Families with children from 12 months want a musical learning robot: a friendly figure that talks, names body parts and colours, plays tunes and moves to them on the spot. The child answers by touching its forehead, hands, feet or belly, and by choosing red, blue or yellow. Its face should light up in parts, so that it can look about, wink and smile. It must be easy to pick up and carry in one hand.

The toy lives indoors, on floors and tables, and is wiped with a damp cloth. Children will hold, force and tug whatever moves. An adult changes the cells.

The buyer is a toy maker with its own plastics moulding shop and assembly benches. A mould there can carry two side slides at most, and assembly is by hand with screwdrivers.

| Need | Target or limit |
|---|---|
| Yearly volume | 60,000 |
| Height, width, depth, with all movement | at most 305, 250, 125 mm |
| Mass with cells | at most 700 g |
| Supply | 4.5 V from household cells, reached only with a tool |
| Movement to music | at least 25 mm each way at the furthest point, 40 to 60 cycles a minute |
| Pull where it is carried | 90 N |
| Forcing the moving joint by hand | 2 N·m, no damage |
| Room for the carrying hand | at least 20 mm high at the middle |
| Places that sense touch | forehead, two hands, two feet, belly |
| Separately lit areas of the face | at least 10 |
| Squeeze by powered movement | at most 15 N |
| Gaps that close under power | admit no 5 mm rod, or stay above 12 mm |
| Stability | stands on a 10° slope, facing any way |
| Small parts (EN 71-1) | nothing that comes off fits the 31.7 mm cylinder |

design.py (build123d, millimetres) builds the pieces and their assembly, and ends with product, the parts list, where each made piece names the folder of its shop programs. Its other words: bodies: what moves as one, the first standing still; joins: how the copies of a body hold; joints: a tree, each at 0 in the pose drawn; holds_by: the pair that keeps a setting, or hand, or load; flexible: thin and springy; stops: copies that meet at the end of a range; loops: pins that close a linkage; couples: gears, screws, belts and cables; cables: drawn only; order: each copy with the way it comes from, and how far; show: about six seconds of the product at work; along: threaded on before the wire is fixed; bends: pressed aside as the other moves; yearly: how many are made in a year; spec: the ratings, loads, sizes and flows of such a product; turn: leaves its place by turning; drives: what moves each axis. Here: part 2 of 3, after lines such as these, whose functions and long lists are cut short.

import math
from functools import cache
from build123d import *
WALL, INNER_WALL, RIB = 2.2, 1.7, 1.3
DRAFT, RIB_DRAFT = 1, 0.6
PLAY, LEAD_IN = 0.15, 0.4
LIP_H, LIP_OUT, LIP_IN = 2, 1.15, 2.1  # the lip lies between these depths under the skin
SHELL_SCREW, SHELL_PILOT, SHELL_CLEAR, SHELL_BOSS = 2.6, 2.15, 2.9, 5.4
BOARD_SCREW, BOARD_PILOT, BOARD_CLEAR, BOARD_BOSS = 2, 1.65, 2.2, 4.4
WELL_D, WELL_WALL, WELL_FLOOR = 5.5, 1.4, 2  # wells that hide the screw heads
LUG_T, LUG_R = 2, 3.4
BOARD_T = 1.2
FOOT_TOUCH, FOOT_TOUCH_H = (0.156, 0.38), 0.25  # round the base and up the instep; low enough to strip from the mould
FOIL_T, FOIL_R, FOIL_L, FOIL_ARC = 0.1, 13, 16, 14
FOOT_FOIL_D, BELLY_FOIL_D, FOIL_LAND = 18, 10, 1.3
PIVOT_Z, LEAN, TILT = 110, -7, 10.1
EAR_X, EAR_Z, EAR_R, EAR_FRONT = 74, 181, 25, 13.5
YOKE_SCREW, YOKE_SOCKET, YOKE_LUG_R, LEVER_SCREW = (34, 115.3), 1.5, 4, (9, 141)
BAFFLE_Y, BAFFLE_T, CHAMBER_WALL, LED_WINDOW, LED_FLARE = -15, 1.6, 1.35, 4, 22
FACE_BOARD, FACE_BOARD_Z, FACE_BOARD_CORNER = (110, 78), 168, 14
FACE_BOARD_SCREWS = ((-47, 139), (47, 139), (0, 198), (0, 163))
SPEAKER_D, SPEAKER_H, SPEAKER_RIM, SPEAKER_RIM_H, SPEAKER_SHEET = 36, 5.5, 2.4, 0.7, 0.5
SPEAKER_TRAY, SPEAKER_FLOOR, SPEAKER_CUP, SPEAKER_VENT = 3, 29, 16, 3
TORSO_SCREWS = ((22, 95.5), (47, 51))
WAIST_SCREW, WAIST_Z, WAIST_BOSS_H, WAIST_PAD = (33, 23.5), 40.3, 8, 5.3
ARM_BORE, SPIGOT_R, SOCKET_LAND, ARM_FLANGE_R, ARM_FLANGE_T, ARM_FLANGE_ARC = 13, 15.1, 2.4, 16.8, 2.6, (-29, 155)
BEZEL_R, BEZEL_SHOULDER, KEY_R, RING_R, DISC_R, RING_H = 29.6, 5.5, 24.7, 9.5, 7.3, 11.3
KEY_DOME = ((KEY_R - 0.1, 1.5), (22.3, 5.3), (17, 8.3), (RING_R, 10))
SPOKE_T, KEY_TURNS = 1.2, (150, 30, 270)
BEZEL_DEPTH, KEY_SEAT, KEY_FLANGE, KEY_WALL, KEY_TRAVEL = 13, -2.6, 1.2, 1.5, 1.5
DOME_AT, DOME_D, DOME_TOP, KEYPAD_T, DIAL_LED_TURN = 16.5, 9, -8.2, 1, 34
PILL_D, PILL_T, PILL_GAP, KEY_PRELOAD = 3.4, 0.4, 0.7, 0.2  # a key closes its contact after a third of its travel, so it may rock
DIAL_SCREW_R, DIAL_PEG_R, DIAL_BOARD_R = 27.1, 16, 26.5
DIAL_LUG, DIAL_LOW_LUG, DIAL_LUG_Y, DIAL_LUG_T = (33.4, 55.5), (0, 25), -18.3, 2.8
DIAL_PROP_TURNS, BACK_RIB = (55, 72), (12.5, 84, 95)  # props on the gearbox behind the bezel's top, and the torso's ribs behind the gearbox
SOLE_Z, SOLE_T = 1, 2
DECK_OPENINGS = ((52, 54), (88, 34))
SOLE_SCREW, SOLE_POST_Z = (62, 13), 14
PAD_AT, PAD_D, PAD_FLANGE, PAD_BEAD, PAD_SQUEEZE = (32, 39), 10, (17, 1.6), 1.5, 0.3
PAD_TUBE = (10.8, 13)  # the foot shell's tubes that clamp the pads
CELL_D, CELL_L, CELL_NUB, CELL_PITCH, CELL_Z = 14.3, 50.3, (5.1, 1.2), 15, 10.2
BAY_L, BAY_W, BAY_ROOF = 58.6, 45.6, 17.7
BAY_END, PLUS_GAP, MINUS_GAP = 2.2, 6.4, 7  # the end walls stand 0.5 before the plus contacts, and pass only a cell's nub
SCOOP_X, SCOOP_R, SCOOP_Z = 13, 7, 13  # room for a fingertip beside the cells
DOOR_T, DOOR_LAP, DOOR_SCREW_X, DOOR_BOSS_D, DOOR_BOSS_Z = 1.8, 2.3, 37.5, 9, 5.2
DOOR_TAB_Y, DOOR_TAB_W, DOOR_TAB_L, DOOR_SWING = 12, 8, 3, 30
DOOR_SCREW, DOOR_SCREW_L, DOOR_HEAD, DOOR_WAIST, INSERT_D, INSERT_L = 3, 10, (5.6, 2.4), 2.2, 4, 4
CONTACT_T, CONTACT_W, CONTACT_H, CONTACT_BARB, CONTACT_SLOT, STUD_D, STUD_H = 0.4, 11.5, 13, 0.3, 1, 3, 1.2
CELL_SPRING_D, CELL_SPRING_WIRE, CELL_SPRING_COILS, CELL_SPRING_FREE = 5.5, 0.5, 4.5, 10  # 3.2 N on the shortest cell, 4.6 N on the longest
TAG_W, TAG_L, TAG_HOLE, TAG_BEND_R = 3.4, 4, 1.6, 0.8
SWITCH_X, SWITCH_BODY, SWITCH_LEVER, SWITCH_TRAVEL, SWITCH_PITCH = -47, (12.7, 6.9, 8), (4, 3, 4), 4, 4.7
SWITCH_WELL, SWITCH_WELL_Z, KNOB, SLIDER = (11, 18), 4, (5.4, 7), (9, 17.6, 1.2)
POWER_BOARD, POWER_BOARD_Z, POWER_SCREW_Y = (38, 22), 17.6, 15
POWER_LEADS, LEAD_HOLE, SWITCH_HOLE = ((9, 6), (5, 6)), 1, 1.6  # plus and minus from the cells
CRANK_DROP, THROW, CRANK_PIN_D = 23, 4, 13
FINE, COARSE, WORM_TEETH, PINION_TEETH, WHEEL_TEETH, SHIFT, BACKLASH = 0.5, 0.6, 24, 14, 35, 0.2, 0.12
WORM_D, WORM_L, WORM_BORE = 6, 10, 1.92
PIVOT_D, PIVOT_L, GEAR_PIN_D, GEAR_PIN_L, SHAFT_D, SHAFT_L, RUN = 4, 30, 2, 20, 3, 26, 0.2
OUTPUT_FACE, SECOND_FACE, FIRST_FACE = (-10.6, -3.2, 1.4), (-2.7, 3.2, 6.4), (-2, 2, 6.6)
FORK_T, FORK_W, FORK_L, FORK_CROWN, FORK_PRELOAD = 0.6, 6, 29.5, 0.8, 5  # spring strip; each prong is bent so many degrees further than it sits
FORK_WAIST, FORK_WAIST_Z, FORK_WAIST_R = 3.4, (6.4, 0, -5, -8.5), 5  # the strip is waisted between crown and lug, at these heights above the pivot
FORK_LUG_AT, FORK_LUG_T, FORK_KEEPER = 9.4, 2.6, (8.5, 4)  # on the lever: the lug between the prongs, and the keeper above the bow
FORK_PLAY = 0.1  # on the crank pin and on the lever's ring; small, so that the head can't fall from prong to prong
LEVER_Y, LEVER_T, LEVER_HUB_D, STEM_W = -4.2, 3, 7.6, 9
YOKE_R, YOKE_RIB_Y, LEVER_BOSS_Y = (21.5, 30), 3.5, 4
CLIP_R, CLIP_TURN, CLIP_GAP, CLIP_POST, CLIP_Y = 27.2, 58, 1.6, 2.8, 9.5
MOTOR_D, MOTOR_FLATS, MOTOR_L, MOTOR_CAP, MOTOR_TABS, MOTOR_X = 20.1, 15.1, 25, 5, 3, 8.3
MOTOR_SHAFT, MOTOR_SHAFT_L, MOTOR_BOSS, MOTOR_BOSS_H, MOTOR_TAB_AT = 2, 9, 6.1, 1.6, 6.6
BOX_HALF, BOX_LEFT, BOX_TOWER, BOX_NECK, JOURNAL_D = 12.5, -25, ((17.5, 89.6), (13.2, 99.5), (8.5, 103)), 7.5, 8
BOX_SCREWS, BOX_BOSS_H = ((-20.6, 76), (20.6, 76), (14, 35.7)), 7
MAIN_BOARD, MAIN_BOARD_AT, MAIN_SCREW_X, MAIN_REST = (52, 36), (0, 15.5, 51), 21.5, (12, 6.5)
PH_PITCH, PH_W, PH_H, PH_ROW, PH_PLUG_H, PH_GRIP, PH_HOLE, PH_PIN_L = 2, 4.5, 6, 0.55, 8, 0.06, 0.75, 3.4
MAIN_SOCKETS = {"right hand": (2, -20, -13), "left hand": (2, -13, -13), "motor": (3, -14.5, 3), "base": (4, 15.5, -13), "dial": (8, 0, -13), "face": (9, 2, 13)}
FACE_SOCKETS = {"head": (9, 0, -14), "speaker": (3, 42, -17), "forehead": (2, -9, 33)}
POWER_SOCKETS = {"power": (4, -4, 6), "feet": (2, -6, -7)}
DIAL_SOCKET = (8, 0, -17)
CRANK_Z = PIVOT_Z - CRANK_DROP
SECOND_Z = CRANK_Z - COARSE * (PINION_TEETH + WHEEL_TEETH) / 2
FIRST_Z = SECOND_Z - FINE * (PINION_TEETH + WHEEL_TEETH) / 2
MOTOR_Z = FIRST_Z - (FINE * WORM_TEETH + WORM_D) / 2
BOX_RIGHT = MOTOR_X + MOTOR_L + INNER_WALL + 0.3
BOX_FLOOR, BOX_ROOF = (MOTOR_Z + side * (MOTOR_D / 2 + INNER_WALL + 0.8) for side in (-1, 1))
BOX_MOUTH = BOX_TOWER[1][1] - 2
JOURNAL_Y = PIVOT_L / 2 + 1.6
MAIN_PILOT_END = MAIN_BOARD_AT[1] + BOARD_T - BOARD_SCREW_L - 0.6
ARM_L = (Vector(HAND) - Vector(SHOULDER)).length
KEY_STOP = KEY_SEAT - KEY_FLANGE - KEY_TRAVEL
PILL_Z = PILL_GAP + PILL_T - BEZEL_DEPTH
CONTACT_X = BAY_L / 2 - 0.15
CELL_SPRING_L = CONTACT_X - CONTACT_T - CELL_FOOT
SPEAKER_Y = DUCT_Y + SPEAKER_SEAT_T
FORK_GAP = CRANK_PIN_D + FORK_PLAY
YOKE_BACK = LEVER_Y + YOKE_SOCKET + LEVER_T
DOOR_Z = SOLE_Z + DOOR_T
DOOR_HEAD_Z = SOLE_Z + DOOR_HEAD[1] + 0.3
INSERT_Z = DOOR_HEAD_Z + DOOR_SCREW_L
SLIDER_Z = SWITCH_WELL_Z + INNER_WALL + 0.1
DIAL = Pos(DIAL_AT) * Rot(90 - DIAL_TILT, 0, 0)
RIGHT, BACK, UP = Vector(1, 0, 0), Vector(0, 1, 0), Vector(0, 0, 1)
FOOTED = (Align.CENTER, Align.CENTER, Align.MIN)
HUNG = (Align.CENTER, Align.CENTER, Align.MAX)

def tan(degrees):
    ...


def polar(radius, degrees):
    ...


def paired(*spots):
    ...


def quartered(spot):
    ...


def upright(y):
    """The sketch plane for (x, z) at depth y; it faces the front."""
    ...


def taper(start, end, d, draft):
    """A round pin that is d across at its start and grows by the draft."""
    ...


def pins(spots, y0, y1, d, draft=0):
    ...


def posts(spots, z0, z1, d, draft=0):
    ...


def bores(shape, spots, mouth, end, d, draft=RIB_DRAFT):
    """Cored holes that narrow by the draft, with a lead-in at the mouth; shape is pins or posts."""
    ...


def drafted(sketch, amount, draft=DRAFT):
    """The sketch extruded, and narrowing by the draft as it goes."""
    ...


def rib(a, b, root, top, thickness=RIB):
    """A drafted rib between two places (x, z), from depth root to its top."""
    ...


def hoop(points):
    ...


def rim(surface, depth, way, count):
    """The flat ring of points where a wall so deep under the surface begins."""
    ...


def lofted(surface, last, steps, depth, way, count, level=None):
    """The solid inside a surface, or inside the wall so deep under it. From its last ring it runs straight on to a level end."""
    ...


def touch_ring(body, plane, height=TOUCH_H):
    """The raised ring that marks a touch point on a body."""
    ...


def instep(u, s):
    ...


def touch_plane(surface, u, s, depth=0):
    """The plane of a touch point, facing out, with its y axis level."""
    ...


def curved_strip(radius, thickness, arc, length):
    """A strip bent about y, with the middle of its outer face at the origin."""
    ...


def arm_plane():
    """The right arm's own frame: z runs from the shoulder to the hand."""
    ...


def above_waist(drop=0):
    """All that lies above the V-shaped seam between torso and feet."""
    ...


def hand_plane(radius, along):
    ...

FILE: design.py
# ================================================================ Dial

SPOKE_TURNS = [turn - 60 for turn in KEY_TURNS]
DIAL_SCREWS = [polar(DIAL_SCREW_R, turn) for turn in SPOKE_TURNS]
DIAL_LUGS = [*paired(DIAL_LUG), DIAL_LOW_LUG]
DIAL_PEGS = [polar(DIAL_PEG_R, turn) for turn in SPOKE_TURNS]
DIAL_DOMES = [polar(DOME_AT, turn) for turn in KEY_TURNS]
DIAL_LEDS = [polar(DOME_AT, turn + DIAL_LED_TURN) for turn in KEY_TURNS]


def make_dial_bezel():
    bore, skirt = KEY_R + 0.2, BEZEL_R + 0.1 - INNER_WALL
    with BuildPart() as legs:  # three legs reach back to bosses in the torso
        with BuildSketch(upright(DIAL_LUG_Y)):
            with Locations((0, DIAL_LUG[1])):
                SlotCenterToCenter(2 * DIAL_LUG[0], 2 * LUG_R + 1)
            with Locations((0, DIAL_LOW_LUG[1] + LUG_R)):
                SlotCenterToCenter(2 * LUG_R, 2 * LUG_R + 1, rotation=90)
        extrude(amount=-DIAL_LUG_T)
        add(pins(DIAL_LUGS, DIAL_LUG_Y, 0, SHELL_CLEAR + 0.3), mode=Mode.SUBTRACT)
        add(DIAL * posts([(0, 0)], 0, -30, 2 * skirt + 1)[0], mode=Mode.SUBTRACT)
    feet = DIAL.inverse() * legs.part
    with BuildPart() as bezel:
        with BuildSketch(Plane.XZ):
            with BuildLine():
                Polyline((bore + 0.9, 0), (bore, 0), (bore, KEY_SEAT), (skirt - 1, KEY_SEAT), (skirt - 0.15, -BEZEL_SHOULDER), (skirt, -BEZEL_DEPTH), (BEZEL_R + 0.1, -BEZEL_DEPTH), (BEZEL_R, -BEZEL_SHOULDER))
                Bezier((BEZEL_R, -BEZEL_SHOULDER), (BEZEL_R - 0.1, -2.5), (BEZEL_R - 1.5, -0.6), (bore + 0.9, 0))
            make_face()
            with BuildLine():  # the centre ring, with a shoulder for the disc
                Polyline((DISC_R + 0.1, RING_H), (DISC_R + 0.1, RING_H - 2), (DISC_R + 0.6, RING_H - 2), (DISC_R + 0.75, KEY_SEAT), (RING_R + 0.1, KEY_SEAT), (RING_R - 0.05, RING_H - 1))
                RadiusArc((RING_R - 0.05, RING_H - 1), (RING_R - 1.05, RING_H), -1)
                Line((RING_R - 1.05, RING_H), (DISC_R + 0.1, RING_H))
            make_face()
        revolve(axis=Axis.Z)
        with BuildPart(mode=Mode.PRIVATE) as spoke:
            with BuildSketch(Plane.XZ):
                Polygon((RING_R - 0.8, KEY_STOP), (bore + 1, KEY_STOP), (bore + 1, -1), (22, 2.5), (RING_R - 0.8, 7), align=None)
            extrude(amount=SPOKE_T / 2, both=True)
            with BuildSketch(Plane.XY.offset(KEY_STOP)):
                Rectangle(4 * BEZEL_R, SPOKE_T)
            extrude(amount=RING_H - KEY_STOP, taper=RIB_DRAFT, mode=Mode.INTERSECT)
        with Locations(*[Rot(0, 0, turn) for turn in SPOKE_TURNS]):
            add(spoke.part)
        with BuildPart():  # the board's posts
            add(posts(DIAL_SCREWS, -BEZEL_DEPTH, KEY_SEAT, BOARD_BOSS - 0.2, RIB_DRAFT))
            add(posts([(0, 0)], -BEZEL_DEPTH, KEY_SEAT, 2 * BEZEL_R - 0.4, -5), mode=Mode.INTERSECT)
        add(bores(posts, DIAL_SCREWS, -BEZEL_DEPTH, KEY_SEAT - 1.5, BOARD_PILOT), mode=Mode.SUBTRACT)
        for foot in feet.solids():
            with BuildPart():
                with BuildSketch(Plane.XY.offset(-BEZEL_DEPTH)):
                    with Locations((foot.center().X, foot.center().Y)):
                        Rectangle(BEZEL_R, 2 * LUG_R + 2, rotation=0 if abs(foot.center().X) > LUG_R else 90)
                extrude(amount=foot.center().Z + BEZEL_DEPTH, taper=DRAFT)
                add(posts([(0, 0)], -BEZEL_DEPTH, -30, 2 * BEZEL_R + 0.2, RIB_DRAFT), mode=Mode.INTERSECT)
                add(posts([(0, 0)], -BEZEL_DEPTH, -30, 2 * skirt, DRAFT), mode=Mode.SUBTRACT)
                add(foot)
    return bezel.part


def key_body(depth):
    """A third of the dome ring about +x, or the room so deep inside it."""
    low = KEY_SEAT - KEY_FLANGE - depth
    inner = RING_R + 0.3 + depth
    crown = [(KEY_DOME[0][0] - depth, KEY_DOME[0][1] - depth / 3), (KEY_DOME[1][0] - depth * 0.7, KEY_DOME[1][1] - depth * 0.8), (KEY_DOME[2][0] - depth * 0.3, KEY_DOME[2][1] - depth), (inner + 0.2, KEY_DOME[3][1] - depth * 1.2)]
    gap = (SPOKE_T / 2 + 0.2 + depth) / math.sin(math.radians(60))
    with BuildPart() as body:
        with BuildSketch(Plane.YZ):
            with BuildLine():
                Spline(*[(-r, z) for r, z in crown])
                Polyline((-crown[-1][0], crown[-1][1]), (-inner, low), (depth - KEY_R, low), (-crown[0][0], crown[0][1]))
            make_face()
        revolve(axis=Axis.Z, revolution_arc=180)
        with BuildSketch(Plane.XY.offset(low)):
            with Locations((gap, 0)):
                Polygon((0, 0), polar(70, -60), polar(70, 60), align=None)
        extrude(amount=20, taper=RIB_DRAFT, mode=Mode.INTERSECT)
    return body.part


def make_dial_key():
    low = KEY_SEAT - KEY_FLANGE
    with BuildPart() as key:
        add(key_body(0))
        dome = key.faces().filter_by(GeomType.REVOLUTION)[0]
        fillet(dome.edges().sort_by(SortBy.LENGTH)[:3], 1)
        with BuildSketch(Plane.XY.offset(low)):  # flanges behind the bezel and the centre ring
            Circle(KEY_R + 1.7)
            Circle(DISC_R + 1, mode=Mode.SUBTRACT)
            Polygon((0, 0), polar(70, -42), polar(70, 42), align=None, mode=Mode.INTERSECT)
        extrude(amount=KEY_FLANGE)
        add(key_body(KEY_WALL), mode=Mode.SUBTRACT)
        add(posts([(DOME_AT, 0)], DOME_TOP - KEY_PRELOAD, KEY_DOME[2][1] - KEY_WALL / 2, 2.8, RIB_DRAFT))  # the plunger
    return key.part


def make_dial_disc():
    with BuildPart() as disc:
        with BuildSketch(Plane.XZ):
            with BuildLine():
                Polyline((DISC_R - 0.5, RING_H + 0.1), (DISC_R, RING_H - 0.4), (DISC_R, RING_H - 2), (DISC_R + 0.45, RING_H - 2), (DISC_R + 0.6, KEY_STOP),
                         (DISC_R - 0.9, KEY_STOP), (DISC_R - 1.2, RING_H - INNER_WALL), (0, RING_H - INNER_WALL), (0, RING_H + 0.4))
                TangentArc((0, RING_H + 0.4), (DISC_R - 0.5, RING_H + 0.1), tangent=(1, 0))
            make_face()
        revolve(axis=Axis.Z)
    return disc.part


def make_light_divider():
    """Keeps each key's light to itself, stops the keys, and presses the keypad on its board."""
    bottom = KEYPAD_T - BEZEL_DEPTH - 0.1
    with BuildPart() as divider:
        for outer, inner in ((KEY_R + 0.1, KEY_R - 1.6), (RING_R - 0.4, DISC_R - 0.6)):
            with BuildPart():
                add(posts([(0, 0)], KEY_STOP, bottom, 2 * outer, -DRAFT))
                add(posts([(0, 0)], KEY_STOP, bottom, 2 * inner, DRAFT), mode=Mode.SUBTRACT)
        with BuildSketch(Plane.XY.offset(KEY_STOP)):
            with PolarLocations((KEY_R + RING_R) / 2 - 1, 3, SPOKE_TURNS[0]):
                Rectangle(KEY_R - RING_R, 1.8)
        extrude(amount=bottom - KEY_STOP, taper=DRAFT)
        add(posts(DIAL_PEGS, KEY_STOP, bottom, 3.4, -DRAFT))
        add(posts(DIAL_PEGS, bottom, -BEZEL_DEPTH - BOARD_T - 0.6, 2, -2))
    return divider.part


def make_keypad():
    """A silicone mat with three domes; a carbon pill under each closes its contact."""
    top, foot = KEYPAD_T - BEZEL_DEPTH, DOME_D / 2
    with BuildPart() as dome:
        with BuildSketch(Plane.XZ):
            Polygon((0, DOME_TOP), (0, PILL_Z), (PILL_D / 2, PILL_Z), (1.8, top + 1.6), (2.2, top + 1.6), (foot - 0.6, top - 0.2), (foot - 0.5, -BEZEL_DEPTH),
                    (foot + 0.5, -BEZEL_DEPTH), (foot + 0.5, top), (foot, top), (2.6, top + 2), (2.5, DOME_TOP), align=None)
        revolve(axis=Axis.Z)
    with BuildPart() as keypad:
        with BuildSketch(Plane.XY.offset(-BEZEL_DEPTH)):
            Circle(KEY_R)
            for spots, d in ((DIAL_DOMES, DOME_D), (DIAL_LEDS, 5), (DIAL_PEGS, 2.1), ([(0, 0)], 8)):
                with Locations(*spots):
                    Circle(d / 2, mode=Mode.SUBTRACT)
        extrude(amount=KEYPAD_T)
        with Locations(*DIAL_DOMES):
            add(dome.part)
    return keypad.part


# ================================================================ Base

@cache
def foot_body(depth):
    return lofted(instep, 1.15, 12, depth, UP, 64, WAIST_Z + 6)


def sole_outline(depth):
    return Face(hoop(rim(instep, depth, UP, 64)))


def foot_plane(side, depth=0):
    return touch_plane(instep, side * FOOT_TOUCH[0], FOOT_TOUCH[1], depth)


def make_foot_shell():
    waist, clamp = quartered(WAIST_SCREW), SOLE_Z + SOLE_T + PAD_FLANGE[1] - PAD_SQUEEZE
    with BuildPart() as tubes:  # they clamp the pads' flanges on the sole
        add(posts(quartered(PAD_AT), clamp, WAIST_Z, PAD_TUBE[1], RIB_DRAFT))
        add(posts(quartered(PAD_AT), clamp, WAIST_Z, PAD_TUBE[0], -RIB_DRAFT), mode=Mode.SUBTRACT)
    with BuildPart() as room:
        add(foot_body(WALL))
        add(above_waist(WALL), mode=Mode.SUBTRACT)
        extrude(sole_outline(LIP_OUT), SOLE_T, dir=UP)  # rebate for the sole
        add([*posts(quartered(SOLE_SCREW), SOLE_POST_Z, WAIST_Z, SHELL_BOSS, RIB_DRAFT), *posts(waist, WAIST_Z - WAIST_PAD, WAIST_Z, 7, DRAFT), tubes.part], mode=Mode.SUBTRACT)
        add([Solid.make_cylinder(FOOT_FOIL_D - 2, 5, foot_plane(side, WALL + FOIL_LAND)) for side in (1, -1)], mode=Mode.SUBTRACT)  # lands for the foils
    with BuildPart() as shell:
        add(foot_body(0))
        add([touch_ring(foot_body(0), foot_plane(side), FOOT_TOUCH_H) for side in (1, -1)])
        add(above_waist(), mode=Mode.SUBTRACT)
        add(posts(waist, WAIST_Z, WAIST_Z - 3.5, 6.6, DRAFT))  # pads under the torso's bosses
        add(room.part, mode=Mode.SUBTRACT)
        with BuildSketch(Plane.XY.offset(SOLE_POST_Z - 4)):  # the deck is open for gearbox and leads
            for size in DECK_OPENINGS:
                RectangleRounded(*size, 5)
        extrude(amount=WAIST_Z, mode=Mode.SUBTRACT)
        add([*posts(waist, SOLE_POST_Z, WAIST_Z, SHELL_CLEAR), *bores(posts, quartered(SOLE_SCREW), SOLE_POST_Z, SOLE_POST_Z + 14, SHELL_PILOT)], mode=Mode.SUBTRACT)
    return shell.part


def door_outline(grow):
    with BuildSketch(Plane.XY.offset(SOLE_Z)) as outline:
        RectangleRounded(BAY_L + 2 * (DOOR_LAP + grow), BAY_W + 2 * (DOOR_LAP + grow), 2 + grow)
        with Locations((DOOR_SCREW_X - 5, 0)):
            SlotCenterToCenter(10, DOOR_BOSS_D + 2 + 2 * grow)
        with Locations(*SCOOP):
            Circle(SCOOP_R + DOOR_LAP + grow)
    return outline.sketch


DOOR_EDGE = -BAY_L / 2 - DOOR_LAP
SCOOP = [(SCOOP_X, BAY_W / 2 + 1)]
CELLS = ((CELL_PITCH, 1), (0, -1), (-CELL_PITCH, 1))  # place, and the way that plus points
CONTACTS = ((-CELL_PITCH / 2, CELL_PITCH + CONTACT_W), (CELL_PITCH, CONTACT_W))  # middle and width of the bridge and the end contact at +x


def bay():
    """The room for the cells: behind each end wall a slot for the contacts, and a gap in it for each nub and each spring."""
    with BuildSketch(Plane.XY.offset(DOOR_Z)) as middle:
        Rectangle(BAY_L - 2 * BAY_END, BAY_W)
    with BuildSketch(Plane.XY.offset(DOOR_Z)) as slots:
        for side in (1, -1):
            for y, width in CONTACTS:
                with Locations((side * (BAY_L - CONTACT_SLOT - 0.1) / 2, side * y)):
                    Rectangle(CONTACT_SLOT + 0.1, width + 2 * CONTACT_BARB + 0.1)
    with BuildSketch(Plane.XY.offset(DOOR_Z)) as gaps:
        for side in (1, -1):
            for y, way in CELLS:
                with Locations((side * (BAY_L / 2 - BAY_END), y)):
                    Rectangle(2 * BAY_END - CONTACT_SLOT, PLUS_GAP if way == side else MINUS_GAP)
    return [room for outline in (middle, slots, gaps) for room in drafted(outline.sketch, BAY_ROOF - DOOR_Z, RIB_DRAFT)]


def make_sole():
    top, door_screw, switch = SOLE_Z + SOLE_T, [(DOOR_SCREW_X, 0)], (SWITCH_X, 0)
    board_posts = [(SWITCH_X, side * POWER_SCREW_Y) for side in (1, -1)]
    with BuildPart() as sole:
        extrude(sole_outline(LIP_OUT + PLAY), SOLE_T, dir=UP)
        extrude(door_outline(INNER_WALL), DOOR_T + INNER_WALL)
        with BuildSketch(Plane.XY.offset(top)):
            RectangleRounded(BAY_L + 2 * INNER_WALL, BAY_W + 2 * INNER_WALL, 2)
        extrude(amount=BAY_ROOF + INNER_WALL - top, taper=RIB_DRAFT)
        with BuildSketch(Plane.XY.offset(top)):
            with Locations(switch):
                RectangleRounded(SWITCH_WELL[0] + 2 * INNER_WALL, SWITCH_WELL[1] + 2 * INNER_WALL + 2, 3)
        extrude(amount=SWITCH_WELL_Z + INNER_WALL - top)
        add(posts(door_screw, top, DOOR_BOSS_Z + INNER_WALL, DOOR_BOSS_D + 3.8, -DRAFT) + posts(door_screw, INSERT_Z, DOOR_BOSS_Z, 2 * INSERT_D, RIB_DRAFT))
        add(posts(SCOOP, top, SCOOP_Z + INNER_WALL, 2 * (SCOOP_R + INNER_WALL), -DRAFT))
        add(posts(quartered(SOLE_SCREW), SOLE_POST_Z, top, WELL_D + 2 * WELL_WALL, DRAFT) + posts(board_posts, POWER_BOARD_Z, top, BOARD_BOSS, DRAFT))
        extrude(door_outline(0.2), DOOR_T, mode=Mode.SUBTRACT)
        add(bay(), mode=Mode.SUBTRACT)
        with BuildPart():  # two saddles keep the cells apart
            with BuildSketch(Plane.XY.offset(BAY_ROOF)):
                with Locations(*paired((CELL_L / 4, 0))):
                    Rectangle(RIB + 0.1, BAY_W + 1)
            extrude(amount=CELL_Z + 2 - BAY_ROOF, taper=RIB_DRAFT)
            add([taper((-CELL_L, y, CELL_Z), (CELL_L, y, CELL_Z), CELL_D + 0.2, 0) for y, _ in CELLS], mode=Mode.SUBTRACT)
        add(posts(SCOOP, DOOR_Z, SCOOP_Z, 2 * SCOOP_R, -DRAFT), mode=Mode.SUBTRACT)
        for side in (1, -1):
            with Locations((DOOR_EDGE, side * DOOR_TAB_Y, top)):  # windows for the door's tabs
                Box(2 * DOOR_TAB_L + 3.4, DOOR_TAB_W + 0.6, DOOR_T + 0.3, align=FOOTED, mode=Mode.SUBTRACT)
            with Locations((DOOR_EDGE - 0.2, side * DOOR_TAB_Y, DOOR_Z)):
                Box(DOOR_TAB_L + 1.9, DOOR_TAB_W + 0.6, 1, align=(Align.MIN, Align.CENTER, Align.MIN), mode=Mode.SUBTRACT)
            with Locations(*[(side * (CONTACT_X - CONTACT_SLOT / 2 + 0.1), side * y, BAY_ROOF) for y, _ in CONTACTS]):  # slots for the contacts' tags
                Box(CONTACT_SLOT, TAG_W + 0.6, INNER_WALL, align=FOOTED, mode=Mode.SUBTRACT)
        add(posts(door_screw, SOLE_Z, DOOR_BOSS_Z, DOOR_BOSS_D + 0.6, -DRAFT) + posts(door_screw, SOLE_Z, INSERT_Z, DOOR_SCREW + 0.3), mode=Mode.SUBTRACT)
        add(posts(door_screw, INSERT_Z - INSERT_L, INSERT_Z, INSERT_D - 0.06), mode=Mode.SUBTRACT)  # the screw draws the insert onto this hole's shoulder
        with BuildSketch(Plane.XY.offset(SOLE_Z)):
            with Locations(switch):
                RectangleRounded(*SWITCH_WELL, 2)
        extrude(amount=SWITCH_WELL_Z - SOLE_Z, taper=5, mode=Mode.SUBTRACT)
        with Locations(switch):
            Box(KNOB[0] + 0.4, KNOB[1] + SWITCH_TRAVEL + 1.2, SOLE_POST_Z, align=FOOTED, mode=Mode.SUBTRACT)  # longer than the switch's own travel
        add(posts(quartered(SOLE_SCREW), SOLE_POST_Z - WELL_FLOOR, SOLE_Z, WELL_D, DRAFT) + posts(quartered(SOLE_SCREW), SOLE_Z, SOLE_POST_Z, SHELL_CLEAR), mode=Mode.SUBTRACT)
        add(bores(posts, quartered(PAD_AT), top, SOLE_Z, PAD_D + 0.2), mode=Mode.SUBTRACT)
        add(bores(posts, board_posts, POWER_BOARD_Z, top + 1, BOARD_PILOT), mode=Mode.SUBTRACT)
    return sole.part


def make_battery_door():
    screw = [(DOOR_SCREW_X, 0)]
    with BuildPart() as door:
        extrude(door_outline(0), DOOR_T)
        add(posts(screw, DOOR_Z, DOOR_BOSS_Z, DOOR_BOSS_D, -2))
        for side in (1, -1):
            with BuildSketch(upright(side * DOOR_TAB_Y)):
                with Locations((DOOR_EDGE, DOOR_Z)):
                    Polygon((0, 0), (DOOR_TAB_L + 0.6, 0), (DOOR_TAB_L, DOOR_T), (-DOOR_TAB_L, DOOR_T), (-DOOR_TAB_L, 0.8), (-DOOR_TAB_L + 1, 0.4), (0, 0.4), align=None)
            extrude(amount=DOOR_TAB_W / 2, both=True)
        add(posts(screw, DOOR_HEAD_Z, SOLE_Z, DOOR_HEAD[0] + 0.5, 2) + posts(screw, SOLE_Z, DOOR_BOSS_Z, DOOR_SCREW), mode=Mode.SUBTRACT)  # tapped M3
    return door.part


TAG_ROOT = INNER_WALL - TAG_BEND_R + 0.1  # where the tag's bend begins, above the plate


def stud_places(cells):
    return [((k - (cells - 1) / 2) * CELL_PITCH, CELL_Z - BAY_ROOF) for k in range(cells)]


def contact_plate(cells):
    """A contact's flat part, hanging from y = 0, with a barb on each edge."""
    width = (cells - 1) * CELL_PITCH + CONTACT_W
    with BuildSketch() as plate:
        Rectangle(width, CONTACT_H, align=(Align.CENTER, Align.MAX))
        for side in (1, -1):
            Polygon(*[(side * (width / 2 + out), up - CONTACT_H) for out, up in ((0, 3), (CONTACT_BARB, 3.4), (CONTACT_BARB, 4.2), (0, 6.5))][::side], align=None)
    return plate.sketch


def contact(cells, bent=True):
    """A plate with an embossed stud for each cell, which meets a plus nub or centres a spring; its tag is bent over the bay's roof after fitting."""
    radius = TAG_BEND_R + CONTACT_T / 2
    with BuildPart() as part:
        extrude(contact_plate(cells), CONTACT_T, dir=UP)
        for z, mode in ((CONTACT_T, Mode.ADD), (0, Mode.SUBTRACT)):
            with Locations(*[(x, y, z) for x, y in stud_places(cells)]):
                Cone(STUD_D / 2 + STUD_H, STUD_D / 2, STUD_H, align=FOOTED, mode=mode)
        with BuildSketch(Plane.YZ):
            with BuildLine():
                root = Line((0, CONTACT_T / 2), (TAG_ROOT, CONTACT_T / 2))
                knee = JernArc(root @ 1, root % 1, radius, 90) if bent else Line(root @ 1, root @ 1 + (root % 1) * radius * math.pi / 2)
                tag = Line(knee @ 1, knee @ 1 + (knee % 1) * TAG_L)
            trace(line_width=CONTACT_T)
        extrude(amount=TAG_W / 2, both=True)
        eye, across = (Plane.YZ.from_local_coords(v) for v in (tag @ 1 - (tag % 1) * TAG_W / 2, (tag % 1).cross(UP)))
        add(taper(eye - across, eye + across, TAG_HOLE, 0), mode=Mode.SUBTRACT)
    return part.part


def make_bridge_contact():
    return contact(2)


def make_end_contact():
    return contact(1)


def make_cell_spring():
    with BuildPart() as spring:
        Cylinder(CELL_SPRING_D / 2, CELL_SPRING_L, align=FOOTED)
        Cylinder(CELL_SPRING_D / 2 - CELL_SPRING_WIRE, CELL_SPRING_L, align=FOOTED, mode=Mode.SUBTRACT)
    return spring.part


def make_switch_slider():
    with BuildPart() as slider:
        with BuildSketch(Plane.XY.offset(SLIDER_Z)):
            RectangleRounded(*SLIDER[:2], 1.5)
        extrude(amount=SLIDER[2])
        for end in (SOLE_Z + 0.6, POWER_BOARD_Z - SWITCH_BODY[2] - 0.4):  # the knob below, the lever's socket above
            for z in (SLIDER_Z, end):
                with BuildSketch(Plane.XY.offset(z)):
                    RectangleRounded(*(size - 2 * abs(z - SLIDER_Z) * tan(DRAFT) for size in KNOB), 1)
            loft(ruled=True)
        with Locations((0, 0, POWER_BOARD_Z - SWITCH_BODY[2] - SWITCH_LEVER[2] - 0.3)):
            Box(SWITCH_LEVER[1] + 0.3, SWITCH_LEVER[0] + 0.3, SOLE_POST_Z, align=FOOTED, mode=Mode.SUBTRACT)
        with BuildSketch(Plane.XY.offset(SOLE_Z)):  # a groove for the fingernail
            Rectangle(SWITCH_LEVER[1], SWITCH_LEVER[0])
        extrude(amount=SWITCH_WELL_Z - SOLE_Z, taper=5, mode=Mode.SUBTRACT)
    return slider.part


def make_foot_pad():
    """It goes through the sole from inside. A tube of the foot shell clamps its flange."""
    low, rim_r = SOLE_Z + SOLE_T, PAD_FLANGE[0] / 2
    high = low + PAD_FLANGE[1]
    with BuildPart() as pad:
        with BuildSketch(Plane.XZ):
            Polygon((0, 0), (PAD_D / 2 - 0.6, 0), (PAD_D / 2 - 0.05, 0.6), (PAD_D / 2, low), (rim_r, low), (rim_r - 0.1, high + PAD_BEAD),
                    (rim_r - PAD_BEAD, high + PAD_BEAD), (rim_r - PAD_BEAD - 0.2, high), (0, high), align=None)
        revolve(axis=Axis.Z)
    return pad.part


def make_curved_foil():
    with BuildPart() as foil:
        add(curved_strip(FOIL_R, FOIL_T, FOIL_ARC, FOIL_L))
    return foil.part


def foil_disc(d):
    with BuildPart() as foil:
        Cylinder(d / 2, FOIL_T, align=HUNG)
    return foil.part


def make_foot_foil():
    return foil_disc(FOOT_FOIL_D)


def make_belly_foil():
    return foil_disc(BELLY_FOIL_D)


# ================================================================ Neck drive
# The gears are built about z, which becomes the robot's y.

def teeth(module, count, shift, z):
    """An involute gear's outline at height z, with a tooth on +x."""
    pitch, pressure = module * count / 2, math.radians(20)
    base, root, tip = pitch * math.cos(pressure), pitch - module * (1.25 - shift), pitch + module * (1 + shift)
    involute = lambda angle: math.tan(angle) - angle
    half = (module * (math.pi / 2 + 2 * shift * math.tan(pressure)) - BACKLASH / 2) / (2 * pitch) + involute(pressure)
    low = max(base, root)
    flank = [(r, math.degrees(half - involute(math.acos(base / r)))) for r in (low + (tip - low) * (k / 4) ** 1.5 for k in range(5))]
    with BuildSketch(Plane.XY.offset(z)) as outline:
        with BuildLine():
            for turn in (360 * k / count for k in range(count)):
                for side in (1, -1):
                    Spline(*[polar(r, turn + side * angle) for r, angle in flank])
                    if root < low:
                        Line(polar(root, turn + side * flank[0][1]), polar(low, turn + side * flank[0][1]))
                RadiusArc(polar(tip, turn - flank[-1][1]), polar(tip, turn + flank[-1][1]), -tip)
                RadiusArc(polar(root, turn + flank[0][1]), polar(root, turn + 360 / count - flank[0][1]), -root)
        make_face()
    return outline.sketch


def axle_bore(low, high, d):
    middle = (low + high) / 2
    return bores(posts, [(0, 0)], low, middle, d, 0) + bores(posts, [(0, 0)], high, middle, d, 0)


def make_worm():
    lead, tip, root = math.pi * FINE, WORM_D / 2 + FINE, WORM_D / 2 - 1.25 * FINE
    gap = lambda r: lead / 4 + BACKLASH / 2 + (r - WORM_D / 2) * tan(20)
    with BuildPart() as turn:
        with BuildSketch(Plane.XZ):
            Polygon((root, -gap(root)), (tip + 0.1, -gap(tip + 0.1)), (tip + 0.1, gap(tip + 0.1)), (root, gap(root)), align=None)
        sweep(path=Edge.make_helix(lead, lead, WORM_D / 2), is_frenet=True)
    with BuildPart() as worm:
        with Locations(Rot(0, 0, 37)):
            Cylinder(tip, WORM_L)
        chamfer(worm.edges().filter_by(GeomType.CIRCLE), 0.4)
        for k in range(-4, 4):
            add(Pos(0, 0, k * lead) * turn.part, mode=Mode.SUBTRACT, clean=False)
        add(axle_bore(-WORM_L / 2, WORM_L / 2, WORM_BORE), mode=Mode.SUBTRACT, clean=False)
    return worm.part


def make_first_gear():
    front, step, back = FIRST_FACE
    with BuildPart() as gear:
        extrude(teeth(FINE, WORM_TEETH, 0, front), step - front, dir=UP)
        extrude(teeth(FINE, PINION_TEETH, SHIFT, step), back - step, dir=UP)
        with BuildSketch(Plane.XY.offset(front)):
            Circle(FINE * WORM_TEETH / 2 - 2)
            Circle(BOARD_BOSS / 2 + 0.3, mode=Mode.SUBTRACT)
        extrude(amount=2, mode=Mode.SUBTRACT)
        add(axle_bore(front, back, GEAR_PIN_D + RUN), mode=Mode.SUBTRACT)
    return gear.part

def make_second_gear():
    front, step, back = SECOND_FACE
    with BuildPart() as gear:
        extrude(teeth(COARSE, PINION_TEETH, SHIFT, front), step - front, dir=UP)
        extrude(teeth(FINE, WHEEL_TEETH, -SHIFT, step), back - step, dir=UP)
        with BuildSketch(Plane.XY.offset(back)):
            Circle(FINE * WHEEL_TEETH / 2 - 2.2)
            Circle(BOARD_BOSS / 2 + 0.3, mode=Mode.SUBTRACT)
        extrude(amount=-1.4, mode=Mode.SUBTRACT)
        add(axle_bore(front, back, GEAR_PIN_D + RUN), mode=Mode.SUBTRACT)
    return gear.part


def make_output_gear():
    """The last wheel and the crank in one; the crank pin is wide enough to take in the axle."""
    front, step, back = OUTPUT_FACE
    hub = SHAFT_D + RUN + 2 * RIB
    with BuildPart() as gear:
        add(posts([(THROW, 0)], step, front, CRANK_PIN_D, -RIB_DRAFT))
        chamfer(gear.edges().group_by(Axis.Z)[0], LEAD_IN)
        extrude(teeth(COARSE, WHEEL_TEETH, -SHIFT, step), back - step, dir=UP)
        with BuildPart(mode=Mode.SUBTRACT):  # pin and wheel are cored out round the hub
            add(posts([(THROW, 0)], front, step, CRANK_PIN_D - 2 * INNER_WALL, -DRAFT) + posts([(0, 0)], step + WALL, back, COARSE * WHEEL_TEETH - 5.4, 2))
            add(posts([(0, 0)], front, step, hub, DRAFT) + posts([(0, 0)], back, step, hub, DRAFT), mode=Mode.SUBTRACT)
        add(posts([(0, 0)], front, step, SHAFT_D + RUN) + bores(posts, [(0, 0)], back, step, SHAFT_D + RUN, 0), mode=Mode.SUBTRACT)
    return gear.part


def fork_waist():
    """The corners of the notch in each edge of the fork's strip: half width and height."""
    return [(width / 2, z) for width, z in zip((FORK_W, FORK_WAIST, FORK_WAIST, FORK_W), FORK_WAIST_Z)]


def make_fork_spring():
    """The fork that the crank runs in: a bow of spring strip, whose prongs grip the lever's lug.
    If the head is held or forced, at any angle of the crank, one prong lifts off the lug. The waists spread the bending over the whole bow."""
    half, top = (FORK_GAP + FORK_T) / 2, FORK_CROWN / 2
    with BuildPart() as spring:
        with BuildSketch(Plane.XZ):
            with BuildLine():
                for side in (1, -1):
                    prong = Line((side * half, -FORK_L), (side * half, top))
                    JernArc(prong @ 1, prong % 1, half - top, side * 90)
                Line((-top, half), (top, half))
            trace(line_width=FORK_T)
        extrude(amount=FORK_W / 2, both=True)
        with BuildSketch(Plane.YZ) as notches:
            Polygon(*fork_waist(), align=None)
            fillet(notches.vertices().group_by(Axis.X)[0], FORK_WAIST_R)
            mirror(about=Plane.YZ)
        extrude(amount=FORK_GAP, both=True, mode=Mode.SUBTRACT)
    return spring.part


def wire_clip():
    """The middle of the right wire clip on the yoke, and its two posts."""
    (x, z), (dx, dz) = polar(CLIP_R, CLIP_TURN), polar((CLIP_GAP + CLIP_POST) / 2, CLIP_TURN + 90)
    return (x, PIVOT_Z + z), [(x + side * dx, PIVOT_Z + z + side * dz) for side in (1, -1)]


def make_neck_lever():
    """A hub and a lug for the fork spring, and above them a stem and a yoke that carries the head."""
    back, hub_end, pivot = LEVER_Y + LEVER_T, BOX_HALF - INNER_WALL - RUN, [(0, PIVOT_Z)]
    plate, tail, bore = FORK_GAP + 2 * FORK_T + 0.4, FORK_LUG_AT + FORK_LUG_T / 2 + 0.1, PIVOT_D + RUN + 0.1
    with BuildSketch(upright(LEVER_Y)) as web:
        with Locations(*pivot):
            Circle(YOKE_R[1])
            Rectangle(2 * YOKE_R[1], 2 * YOKE_R[1], align=(Align.CENTER, Align.MAX), mode=Mode.SUBTRACT)
            Rectangle(2 * YOKE_R[1], 2 * (YOKE_SCREW[1] - PIVOT_Z - LUG_R), mode=Mode.SUBTRACT)
        with Locations((0, YOKE_SCREW[1])):
            SlotCenterToCenter(2 * YOKE_SCREW[0], 2 * LUG_R)
        with Locations(*paired(YOKE_SCREW)):
            Circle(YOKE_LUG_R)
        with Locations((0, LEVER_SCREW[1] - 2)):
            RectangleRounded(2 * LEVER_SCREW[0] + 9, 13, 4.5)
        with Locations(*pivot):
            Circle(YOKE_R[0], mode=Mode.SUBTRACT)
            Rectangle(STEM_W, YOKE_R[0] + 1, align=(Align.CENTER, Align.MIN))
            Circle(plate / 2)
            Rectangle(plate, tail, align=(Align.CENTER, Align.MAX))
        fillet(web.sketch_local.vertices().group_by(Axis.Y)[0], 1.9)
    with BuildSketch(upright(LEVER_Y)) as lugs:
        with Locations((0, PIVOT_Z - FORK_LUG_AT)):
            SlotOverall(FORK_GAP, FORK_LUG_T)
        with Locations((0, PIVOT_Z + FORK_KEEPER[0])):
            SlotOverall(FORK_KEEPER[1], WALL)
    with BuildPart() as seat:  # the spring's bow sits on this ring, which is open under the keeper
        add(pins(pivot, LEVER_Y, -hub_end, FORK_GAP - FORK_PLAY, -RIB_DRAFT))
        add(pins(pivot, LEVER_Y, -hub_end, FORK_GAP - FORK_PLAY - 2 * RIB, RIB_DRAFT), mode=Mode.SUBTRACT)
        add(rib(*pivot, (0, PIVOT_Z + FORK_GAP), -hub_end, LEVER_Y, FORK_KEEPER[1] + 1), mode=Mode.SUBTRACT)
    with BuildPart() as collar_rib:  # the collar stiffens the yoke
        add(pins(pivot, back, YOKE_RIB_Y, 2 * YOKE_R[0] + 4.4, -DRAFT))
        add(pins(pivot, back, YOKE_RIB_Y, 2 * YOKE_R[0], DRAFT), mode=Mode.SUBTRACT)
        split(bisect_by=Plane.XY.offset(YOKE_SCREW[1] - 1).rotated((DRAFT, 0, 0)))
    with BuildPart() as lever:
        extrude(web.sketch, -LEVER_T)
        add([*drafted(lugs.sketch, hub_end + LEVER_Y, RIB_DRAFT), seat.part])
        add([collar_rib.part, *pins(paired(*wire_clip()[1]), CLIP_Y, back, CLIP_POST, RIB_DRAFT)])
        add([rib(*[(side * x, z) for x, z in wire_clip()[1]], back, CLIP_Y - 5, 1.8) for side in (1, -1)])  # the clips' floors
        add(pins(pivot, back, hub_end, LEVER_HUB_D + 1, -RIB_DRAFT) + pins(pivot, LEVER_Y, -hub_end, LEVER_HUB_D, -RIB_DRAFT))
        for side in (1, -1):
            add(rib((side * (STEM_W / 2 - 1.3), PIVOT_Z + 1), (side * (STEM_W / 2 - 1.3), LEVER_SCREW[1] + 3), back, hub_end - 1.5, 2.1))
        add(pins(paired(LEVER_SCREW), back, LEVER_BOSS_Y, SHELL_BOSS + 0.6, -DRAFT) + pins(paired(YOKE_SCREW), back, YOKE_BACK, 2 * YOKE_LUG_R - 0.4))
        add(bores(pins, pivot, hub_end, 0, bore) + bores(pins, pivot, -hub_end, 0, bore), mode=Mode.SUBTRACT)
        add(bores(pins, paired(LEVER_SCREW), LEVER_BOSS_Y, LEVER_Y, SHELL_PILOT) + pins(paired(YOKE_SCREW), LEVER_Y, YOKE_BACK, SHELL_CLEAR), mode=Mode.SUBTRACT)
        add(bores(pins, paired(YOKE_SCREW), LEVER_Y, LEVER_Y + YOKE_SOCKET, SHELL_BOSS + 0.2), mode=Mode.SUBTRACT)  # sockets locate the head front by its bosses
    return lever.part


def gearbox_outline(depth):
    tower = [(BOX_TOWER[0][0], BOX_ROOF), *BOX_TOWER, (BOX_NECK, PIVOT_Z), (BOX_NECK / 2, PIVOT_Z + BOX_NECK - 1)]
    with BuildSketch(upright(0)) as outline:
        Polygon((BOX_LEFT, BOX_ROOF), (BOX_LEFT, BOX_FLOOR), (BOX_RIGHT, BOX_FLOOR), (BOX_RIGHT, BOX_ROOF), *tower, *[(-x, z) for x, z in tower[::-1]], align=None)
        if depth:
            offset(amount=-depth, kind=Kind.INTERSECTION)
        fillet([v for v in outline.sketch_local.vertices() if v.Y < BOX_ROOF + 1 and abs(v.X) > BOX_TOWER[0][0] + 1], 3 - depth)
    return outline.sketch


def motor_can(grow, top, length):
    with BuildSketch(Plane.XY.offset(top)) as outline:
        Circle(MOTOR_D / 2 + grow)
        Rectangle(2 * MOTOR_D, MOTOR_FLATS + 2 * grow, mode=Mode.INTERSECT)
    return Solid.extrude(outline.sketch.face(), (0, 0, -length))


MOTOR = Pos(MOTOR_X, 0, MOTOR_Z) * Rot(0, -90, 0)


def gearbox_half(side, hubs):
    """A tray with the motor's cradle and a blind journal for each axle; hubs: where the journals end inside."""
    floor, wall = side * (BOX_HALF - INNER_WALL), side * BOX_HALF
    with BuildPart() as room:
        add(drafted(gearbox_outline(INNER_WALL), -floor))
        with BuildSketch(upright(0)) as top:  # open above the crank
            with Locations((0, BOX_MOUTH)):
                Rectangle(BOX_RIGHT, BOX_RIGHT, align=(Align.CENTER, Align.MIN))
        add(drafted(top.sketch, -floor))
    with BuildPart() as half:
        add(drafted(gearbox_outline(0), -wall))
        add(room.part, mode=Mode.SUBTRACT)
        for x in (MOTOR_X - RIB / 2 - 0.1, MOTOR_X + 4, MOTOR_X + MOTOR_L - MOTOR_CAP - 2):
            add(rib((x, BOX_FLOOR + 1), (x, BOX_ROOF - 1 if x > MOTOR_X else MOTOR_Z + 6), floor, 0))
        add([MOTOR * motor_can(0.05, 0, MOTOR_L + 0.1), taper((MOTOR_X - 3, 0, MOTOR_Z), (BOX_RIGHT + 1, 0, MOTOR_Z), MOTOR_BOSS + 0.1, 0)], mode=Mode.SUBTRACT)
        with Locations(*[(BOX_RIGHT, 0, MOTOR_Z + up * MOTOR_TAB_AT) for up in (1, -1)]):
            Box(6, 4, 2.4, mode=Mode.SUBTRACT)
        add(pins([(0, PIVOT_Z)], wall, side * JOURNAL_Y, JOURNAL_D, -RIB_DRAFT) + pins([(0, CRANK_Z)], wall, side * (SHAFT_L / 2 + 1.5), SHAFT_D + 3.4))
        journals = ((PIVOT_Z, PIVOT_D + 0.05, PIVOT_L), (CRANK_Z, SHAFT_D + 0.05, SHAFT_L), (SECOND_Z, GEAR_PIN_D + 0.05, GEAR_PIN_L), (FIRST_Z, GEAR_PIN_D + 0.05, GEAR_PIN_L))
        for (z, d, length), hub in zip(journals, (floor, *hubs)):
            if abs(hub - floor) > 0.01:
                add(pins([(0, z)], hub, floor, d + 2.5, DRAFT))
            end, draft = side * (length / 2 + PLAY), RIB_DRAFT if z >= CRANK_Z else 0
            add(bores(pins, [(0, z)], hub, end, d + 2 * abs(end - hub) * tan(draft), draft), mode=Mode.SUBTRACT)  # each pin is held by its ends
    return half.part


def box_lugs(y):
    with BuildSketch(upright(y)) as lugs:
        for x, z in BOX_SCREWS:
            with Locations(Location((x, z), 90 if z < BOX_FLOOR else 90 + math.copysign(90, x))):
                Circle(LUG_R - 0.6)
                Rectangle(LUG_R + 0.3, 2 * LUG_R - 1.2, align=(Align.MIN, Align.CENTER))
    return lugs.sketch


def make_gearbox_front():
    wing_x, wing_z = TORSO_SCREWS[1]
    behind_bezel = DIAL * Pos(0, 0, -BEZEL_DEPTH - 0.1)
    ends = [(behind_bezel * Pos(*polar(BEZEL_R - INNER_WALL / 2, turn))).position for turn in DIAL_PROP_TURNS]
    with BuildPart() as props:  # a push on the dial's top goes through the gearbox into the torso rear
        add([rib(*[(side * end.X, end.Z) for end in ends], -BOX_HALF, ends[0].Y - 1, INNER_WALL) for side in (1, -1)])
        split(bisect_by=Plane(behind_bezel), keep=Keep.BOTTOM)
    with BuildPart() as front:
        add(gearbox_half(-1, (INNER_WALL - BOX_HALF, SECOND_FACE[0] - RUN, FIRST_FACE[0] - RUN)))
        with BuildSketch(upright(0)):  # two wings are pinched between the torso's bosses
            with Locations((0, wing_z)):
                SlotCenterToCenter(2 * wing_x, 2 * LUG_R + 1.4)
            with Locations(((BOX_LEFT + BOX_RIGHT) / 2, wing_z)):
                Rectangle(BOX_RIGHT - BOX_LEFT - 0.7, 20, mode=Mode.SUBTRACT)
            with Locations(*paired(TORSO_SCREWS[1])):
                Circle(SHELL_CLEAR / 2, mode=Mode.SUBTRACT)
        extrude(amount=LUG_T)
        add([*drafted(box_lugs(0), BOX_BOSS_H), props.part])
        add(bores(pins, BOX_SCREWS, 0, -BOX_BOSS_H, BOARD_PILOT), mode=Mode.SUBTRACT)
    return front.part


def make_gearbox_rear():
    _, board_y, board_z = MAIN_BOARD_AT
    screws = paired((MAIN_SCREW_X, board_z))
    with BuildPart() as rear:
        add(gearbox_half(1, (OUTPUT_FACE[2] + RUN, SECOND_FACE[2] + RUN, FIRST_FACE[2] + RUN)))
        extrude(box_lugs(0), -LUG_T)
        add(pins(screws, board_y, BOX_HALF, BOARD_BOSS, DRAFT) + pins([(x, board_z + z) for x, z in quartered(MAIN_REST)], board_y, BOX_HALF, 2.4, 2))
        add(pins(screws, MAIN_PILOT_END, BOX_HALF - INNER_WALL, BOARD_BOSS, DRAFT))
        add(bores(pins, screws, board_y, MAIN_PILOT_END, BOARD_PILOT) + pins(BOX_SCREWS, 0, LUG_T, BOARD_CLEAR), mode=Mode.SUBTRACT)
    return rear.part


# ================================================================ Bare boards

def socket_pins(ways, x, y):
    return [(x + (k - (ways - 1) / 2) * PH_PITCH, y) for k in range(ways)]


def bare_board(outline, *holes):
    with BuildPart() as board:
        extrude(outline, BOARD_T)
        for spots, d in holes:
            add(posts(spots, 0, BOARD_T, d), mode=Mode.SUBTRACT)
    return board.part


def rounded_board(size, corner):
    with BuildSketch() as outline:
        RectangleRounded(*size, corner)
    return outline.sketch


def make_main_board():
    return bare_board(rounded_board(MAIN_BOARD, 2), (paired((MAIN_SCREW_X, 0)), BOARD_CLEAR), *[(socket_pins(*socket), PH_HOLE) for socket in MAIN_SOCKETS.values()])


def make_face_board():
    return bare_board(rounded_board(FACE_BOARD, FACE_BOARD_CORNER), ([(x, z - FACE_BOARD_Z) for x, z in FACE_BOARD_SCREWS], BOARD_CLEAR))


def dial_board_outline():
    with BuildSketch() as outline:
        Circle(DIAL_BOARD_R)
        with Locations(*DIAL_SCREWS):
            Circle(3)
        fillet(outline.vertices(), 1)
    return outline.sketch


def make_dial_board():
    return bare_board(dial_board_outline(), (DIAL_SCREWS + DIAL_PEGS, BOARD_CLEAR), ([(0, 0)], LEAD_HOLE))


def make_power_board():
    return bare_board(rounded_board(POWER_BOARD, 2), (paired((POWER_SCREW_Y, 0)), BOARD_CLEAR), ([(k * SWITCH_PITCH, 0) for k in (-1, 0, 1)], SWITCH_HOLE), (POWER_LEADS, LEAD_HOLE),
                      *[(socket_pins(*socket), PH_HOLE) for socket in POWER_SOCKETS.values()])


# ================================================================ Bought parts

def pan_screw(d, length, head_d, head_h, point):
    with BuildPart() as screw:
        with BuildSketch(Plane.XZ):
            Polygon((0, -length), (d / 2 - point[0], -length), (d / 2, point[1] - length), (d / 2, 0), (head_d / 2, 0), (head_d / 2, head_h * 0.55), (head_d / 3, head_h), (0, head_h), align=None)
        revolve(axis=Axis.Z)
        with BuildSketch(Plane.XY.offset(head_h)):
            Rectangle(d, d / 4)
            Rectangle(d / 4, d)
        extrude(amount=-head_h * 0.6, mode=Mode.SUBTRACT)
    return screw.part


def make_tapping_screw(d, length):
    return pan_screw(d, length, 1.9 * d, 0.83 * d, (0.4 * d, 0.8 * d))


def make_door_screw():
    """It is screwed once through the door's tapped hole; from then on its waist runs there, and it stays captive."""
    with BuildPart() as screw:
        add(pan_screw(DOOR_SCREW, DOOR_SCREW_L, *DOOR_HEAD, (0.35, 0.35)))
        with BuildSketch():
            Circle(DOOR_SCREW)
            Circle(DOOR_WAIST / 2, mode=Mode.SUBTRACT)
        extrude(amount=INSERT_L - DOOR_SCREW_L, mode=Mode.SUBTRACT)
    return screw.part


def make_insert():
    with BuildPart() as insert:
        Cylinder(INSERT_D / 2, INSERT_L, align=HUNG)
        Cylinder(DOOR_SCREW / 2, INSERT_L, align=HUNG, mode=Mode.SUBTRACT)
    return insert.part


def make_dowel(d, length):
    with BuildPart() as pin:
        Cylinder(d / 2, length, align=FOOTED)
        chamfer(pin.edges().filter_by(GeomType.CIRCLE), d / 10)
    return pin.part


def make_carbon_pill():
    with BuildPart() as pill:
        Cylinder(PILL_D / 2, PILL_T, align=HUNG)
    return pill.part


def make_cell():
    with BuildPart() as cell:
        Cylinder(CELL_D / 2, CELL_L - CELL_NUB[1], align=FOOTED)
        chamfer(cell.edges().filter_by(GeomType.CIRCLE), 0.45)
        Cylinder(CELL_NUB[0] / 2, CELL_L, align=FOOTED)
    return cell.part


def make_motor():
    with BuildPart() as motor:
        add(motor_can(0, 0, MOTOR_L - MOTOR_CAP))
        fillet(motor.faces().sort_by(Axis.Z)[-1].edges(), 0.9)  # the can is drawn from sheet
        add(motor_can(-0.5, MOTOR_CAP - MOTOR_L, MOTOR_CAP))  # plastic end cap
        Cylinder(MOTOR_BOSS / 2, MOTOR_BOSS_H, align=FOOTED)
        Cylinder(MOTOR_SHAFT / 2 + 0.02, 2 * MOTOR_BOSS_H + 2, mode=Mode.SUBTRACT)
        with Locations((0, 0, -MOTOR_L)):
            Cylinder(MOTOR_BOSS / 2, MOTOR_TABS / 2, align=HUNG)  # rear bearing
            with Locations(*paired((MOTOR_TAB_AT, 0))):
                Box(0.4, 2, MOTOR_TABS, align=HUNG)  # terminals
    return motor.part


def make_motor_shaft():
    with BuildPart() as shaft:
        with Locations((0, 0, MOTOR_SHAFT_L)):
            Cylinder(MOTOR_SHAFT / 2, MOTOR_SHAFT_L + MOTOR_BOSS_H + 0.9, align=HUNG)
        chamfer(shaft.edges().group_by(Axis.Z)[-1], 0.2)
    return shaft.part


def make_speaker_basket():
    a, b, g, t = SPEAKER_D / 2 - SPEAKER_RIM - 0.8, SPEAKER_FLOOR / 2, -SPEAKER_RIM_H, SPEAKER_SHEET
    with BuildPart() as basket:
        with BuildSketch(Plane.XZ):  # sheet, pressed to a tray with a flat rim
            Polygon((0, -SPEAKER_TRAY - t), (b + 0.4, -SPEAKER_TRAY - t), (a + t, g - t), (SPEAKER_D / 2, g - t), (SPEAKER_D / 2, g), (a, g), (b, -SPEAKER_TRAY), (0, -SPEAKER_TRAY), align=None)
        revolve(axis=Axis.Z)
        with PolarLocations((SPEAKER_CUP + SPEAKER_FLOOR) / 4, 6):
            Cylinder(SPEAKER_VENT / 2, 4 * SPEAKER_H, mode=Mode.SUBTRACT)
        with Locations((0, 0, -SPEAKER_H)):
            Cylinder(SPEAKER_CUP / 2, SPEAKER_H - SPEAKER_TRAY, align=FOOTED)  # the magnet in its cup
        fillet(basket.edges().group_by(Axis.Z)[0], 0.5)
    return basket.part


def make_speaker_cone():
    a, g, c = SPEAKER_D / 2 - SPEAKER_RIM, -SPEAKER_RIM_H, SPEAKER_CUP * 0.36
    roll, low = 0.07 * SPEAKER_D, -SPEAKER_TRAY + 0.6
    with BuildPart() as cone:
        with BuildSketch(Plane.XZ):  # rim, roll, cone and dome
            with BuildLine():
                for up in (0, 0.25):
                    Line((a - 0.02, g + up), (a - 0.8, g + up))
                    ThreePointArc((a - 0.8, g + up), (a - 0.8 - roll / 2, g + up + 0.1 * roll), (a - 0.8 - roll, g + up))
                    Line((a - 0.8 - roll, g + up), (c, low + up))
                    ThreePointArc((c, low + up), (c / 2, low + up + 0.19 * c), (0, low + up + 0.25 * c))
                Line((a - 0.02, g), (a - 0.02, g + 0.25))
                Line((0, low + 0.25 * c), (0, low + 0.25 * c + 0.25))
            make_face()
        revolve(axis=Axis.Z)
    return cone.part


def make_speaker_gasket():
    with BuildPart() as gasket:
        Cylinder(SPEAKER_D / 2, SPEAKER_RIM_H, align=HUNG)
        Cylinder(SPEAKER_D / 2 - SPEAKER_RIM, SPEAKER_RIM_H, align=HUNG, mode=Mode.SUBTRACT)
    return gasket.part


SPEAKER_TAG_AT, SPEAKER_TAG_PITCH = (SPEAKER_FLOOR + SPEAKER_CUP) / 4, 3.2


def make_speaker_terminals():
    with BuildPart() as terminals:
        with Locations((0, -SPEAKER_TAG_AT, -SPEAKER_TRAY - SPEAKER_SHEET)):
            Box(6, 5.9, 0.6, align=HUNG)
            with Locations(*paired((SPEAKER_TAG_PITCH / 2, 0))):
                Cylinder(1.3, 0.8, align=HUNG)  # solder
    return terminals.part


def make_switch_body():
    length, width, height = SWITCH_BODY
    with BuildPart() as body:
        Box(length - 0.4, width - 0.4, height, align=FOOTED)
        with Locations((0, 0, height)):
            Box(length, width, height - 0.8, align=HUNG)  # steel frame folded round the base
            Box(SWITCH_LEVER[0] + SWITCH_TRAVEL + 0.2, SWITCH_LEVER[1] + 0.2, 2, mode=Mode.SUBTRACT)
        with Locations(*[(k * SWITCH_PITCH, 0, -1.2) for k in (-1, 0, 1)]):
            Box(1.2, 0.4, 4)
    return body.part


def make_switch_lever():
    with BuildPart() as lever:
        with Locations((-SWITCH_TRAVEL / 2, 0, SWITCH_BODY[2] + SWITCH_LEVER[2])):
            Box(*SWITCH_LEVER[:2], SWITCH_LEVER[2] + 0.95, align=HUNG)
    return lever.part


def make_socket(ways, through=True):
    """JST PH header, on pins or for surface mounting; the notch in its side keys the plug."""
    with BuildPart() as socket:
        with Locations((0, -PH_ROW)):
            Box(ways * PH_PITCH + 1.9, PH_W, PH_H, align=FOOTED)
            with Locations((0, 0, 1.5)):
                Box(ways * PH_PITCH + 0.9, PH_W - 1, PH_H, align=FOOTED, mode=Mode.SUBTRACT)
                Box(ways * PH_PITCH - 2.9, PH_W, PH_H, align=(Align.CENTER, Align.MIN, Align.MIN), mode=Mode.SUBTRACT)
        with Locations(*socket_pins(ways, 0, 0)):
            Box(0.5, 0.5, PH_PIN_L, align=HUNG) if through else Box(0.5, 4, 0.25, align=(Align.CENTER, Align.MIN, Align.MIN))
    return socket.part


def make_plug(ways):
    """JST PH crimp housing, as it sits in its header."""
    with BuildPart() as plug:
        with Locations((0, -PH_ROW, 1.5)):
            Box(ways * PH_PITCH + 0.9, PH_W - 1 + PH_GRIP, PH_H, align=FOOTED)
            Box(ways * PH_PITCH - 3.1, PH_W / 2, PH_H, align=(Align.CENTER, Align.MIN, Align.MIN))
        with Locations((0, -PH_ROW, PH_H + 0.2)):
            Box(ways * PH_PITCH + 1.8, PH_W, PH_PLUG_H - PH_H - 0.2, align=FOOTED)
    return plug.part


# ================================================================ Places

def axle(z, turn=0, y=0):
    """The place of a piece that is built about z and turns about the robot's y."""
    return Pos(0, y, z) * Rot(-90, 0, 0) * Rot(0, 0, turn)


def from_behind(spots, y):
    return [Pos(x, y, z) * Rot(-90, 0, 0) for x, z in spots]


def from_below(spots, z):
    return [Pos(x, y, z) * Rot(180, 0, 0) for x, y in spots]


def meshing(turn):
    """How a pinion stands under a wheel that stands at this angle."""
    return 270 + (180 - WHEEL_TEETH * (turn - 90)) / PINION_TEETH


def other_side(place):
    plane, flip = Plane(place), lambda v: Vector(-v.X, v.Y, v.Z)
    return Plane(flip(plane.origin), x_dir=-flip(plane.x_dir), z_dir=flip(plane.z_dir)).location


def contact_place(side, y):
    return Plane((side * CONTACT_X, side * y, BAY_ROOF), x_dir=(0, -side, 0), z_dir=(-side, 0, 0)).location


HEAD = Pos(0, 0, PIVOT_Z) * Rot(0, LEAN, 0) * Pos(0, 0, -PIVOT_Z)
CRANK_TURN = 90 + LEAN + math.degrees(math.asin(CRANK_DROP * polar(1, LEAN)[1] / THROW))
SECOND_TURN = meshing(CRANK_TURN)
FIRST_TURN = meshing(SECOND_TURN)
WORM_AT = MOTOR_SHAFT_L - WORM_L / 2 + 3
WORM_TURN = WORM_TEETH * (90 - FIRST_TURN) - 360 * (MOTOR_X - WORM_AT) / (math.pi * FINE)
ARM = arm_plane().location
HAND_FOIL = ARM * hand_plane(ARM_BORE, ARM_L - FOIL_L / 2 - 0.5).location
SPEAKER = HEAD * Pos(EAR_X, SPEAKER_Y, EAR_Z) * Rot(90, 0, 0)
MAIN = Pos(MAIN_BOARD_AT) * Rot(-90, 0, 0) * Rot(0, 0, 180)
FACE = HEAD * Pos(0, BAFFLE_Y + BAFFLE_T + BOARD_T, FACE_BOARD_Z) * Rot(90, 0, 0)
KEYBOARD = DIAL * Pos(0, 0, -BEZEL_DEPTH - BOARD_T)
POWER = Pos(SWITCH_X, 0, POWER_BOARD_Z + BOARD_T) * Rot(0, 0, 90) * Rot(180, 0, 0)
SWITCH = POWER * Pos(0, 0, BOARD_T)
SOCKETS = {name: MAIN * Pos(x, y, BOARD_T) for name, (_, x, y) in MAIN_SOCKETS.items()}
SOCKETS |= {name: board * Pos(x, y) * Rot(180, 0, 0) for board, sockets in ((FACE, FACE_SOCKETS), (POWER, POWER_SOCKETS)) for name, (_, x, y) in sockets.items()}
SOCKETS["keys"] = KEYBOARD * Pos(*DIAL_SOCKET[1:]) * Rot(0, 180, 0)
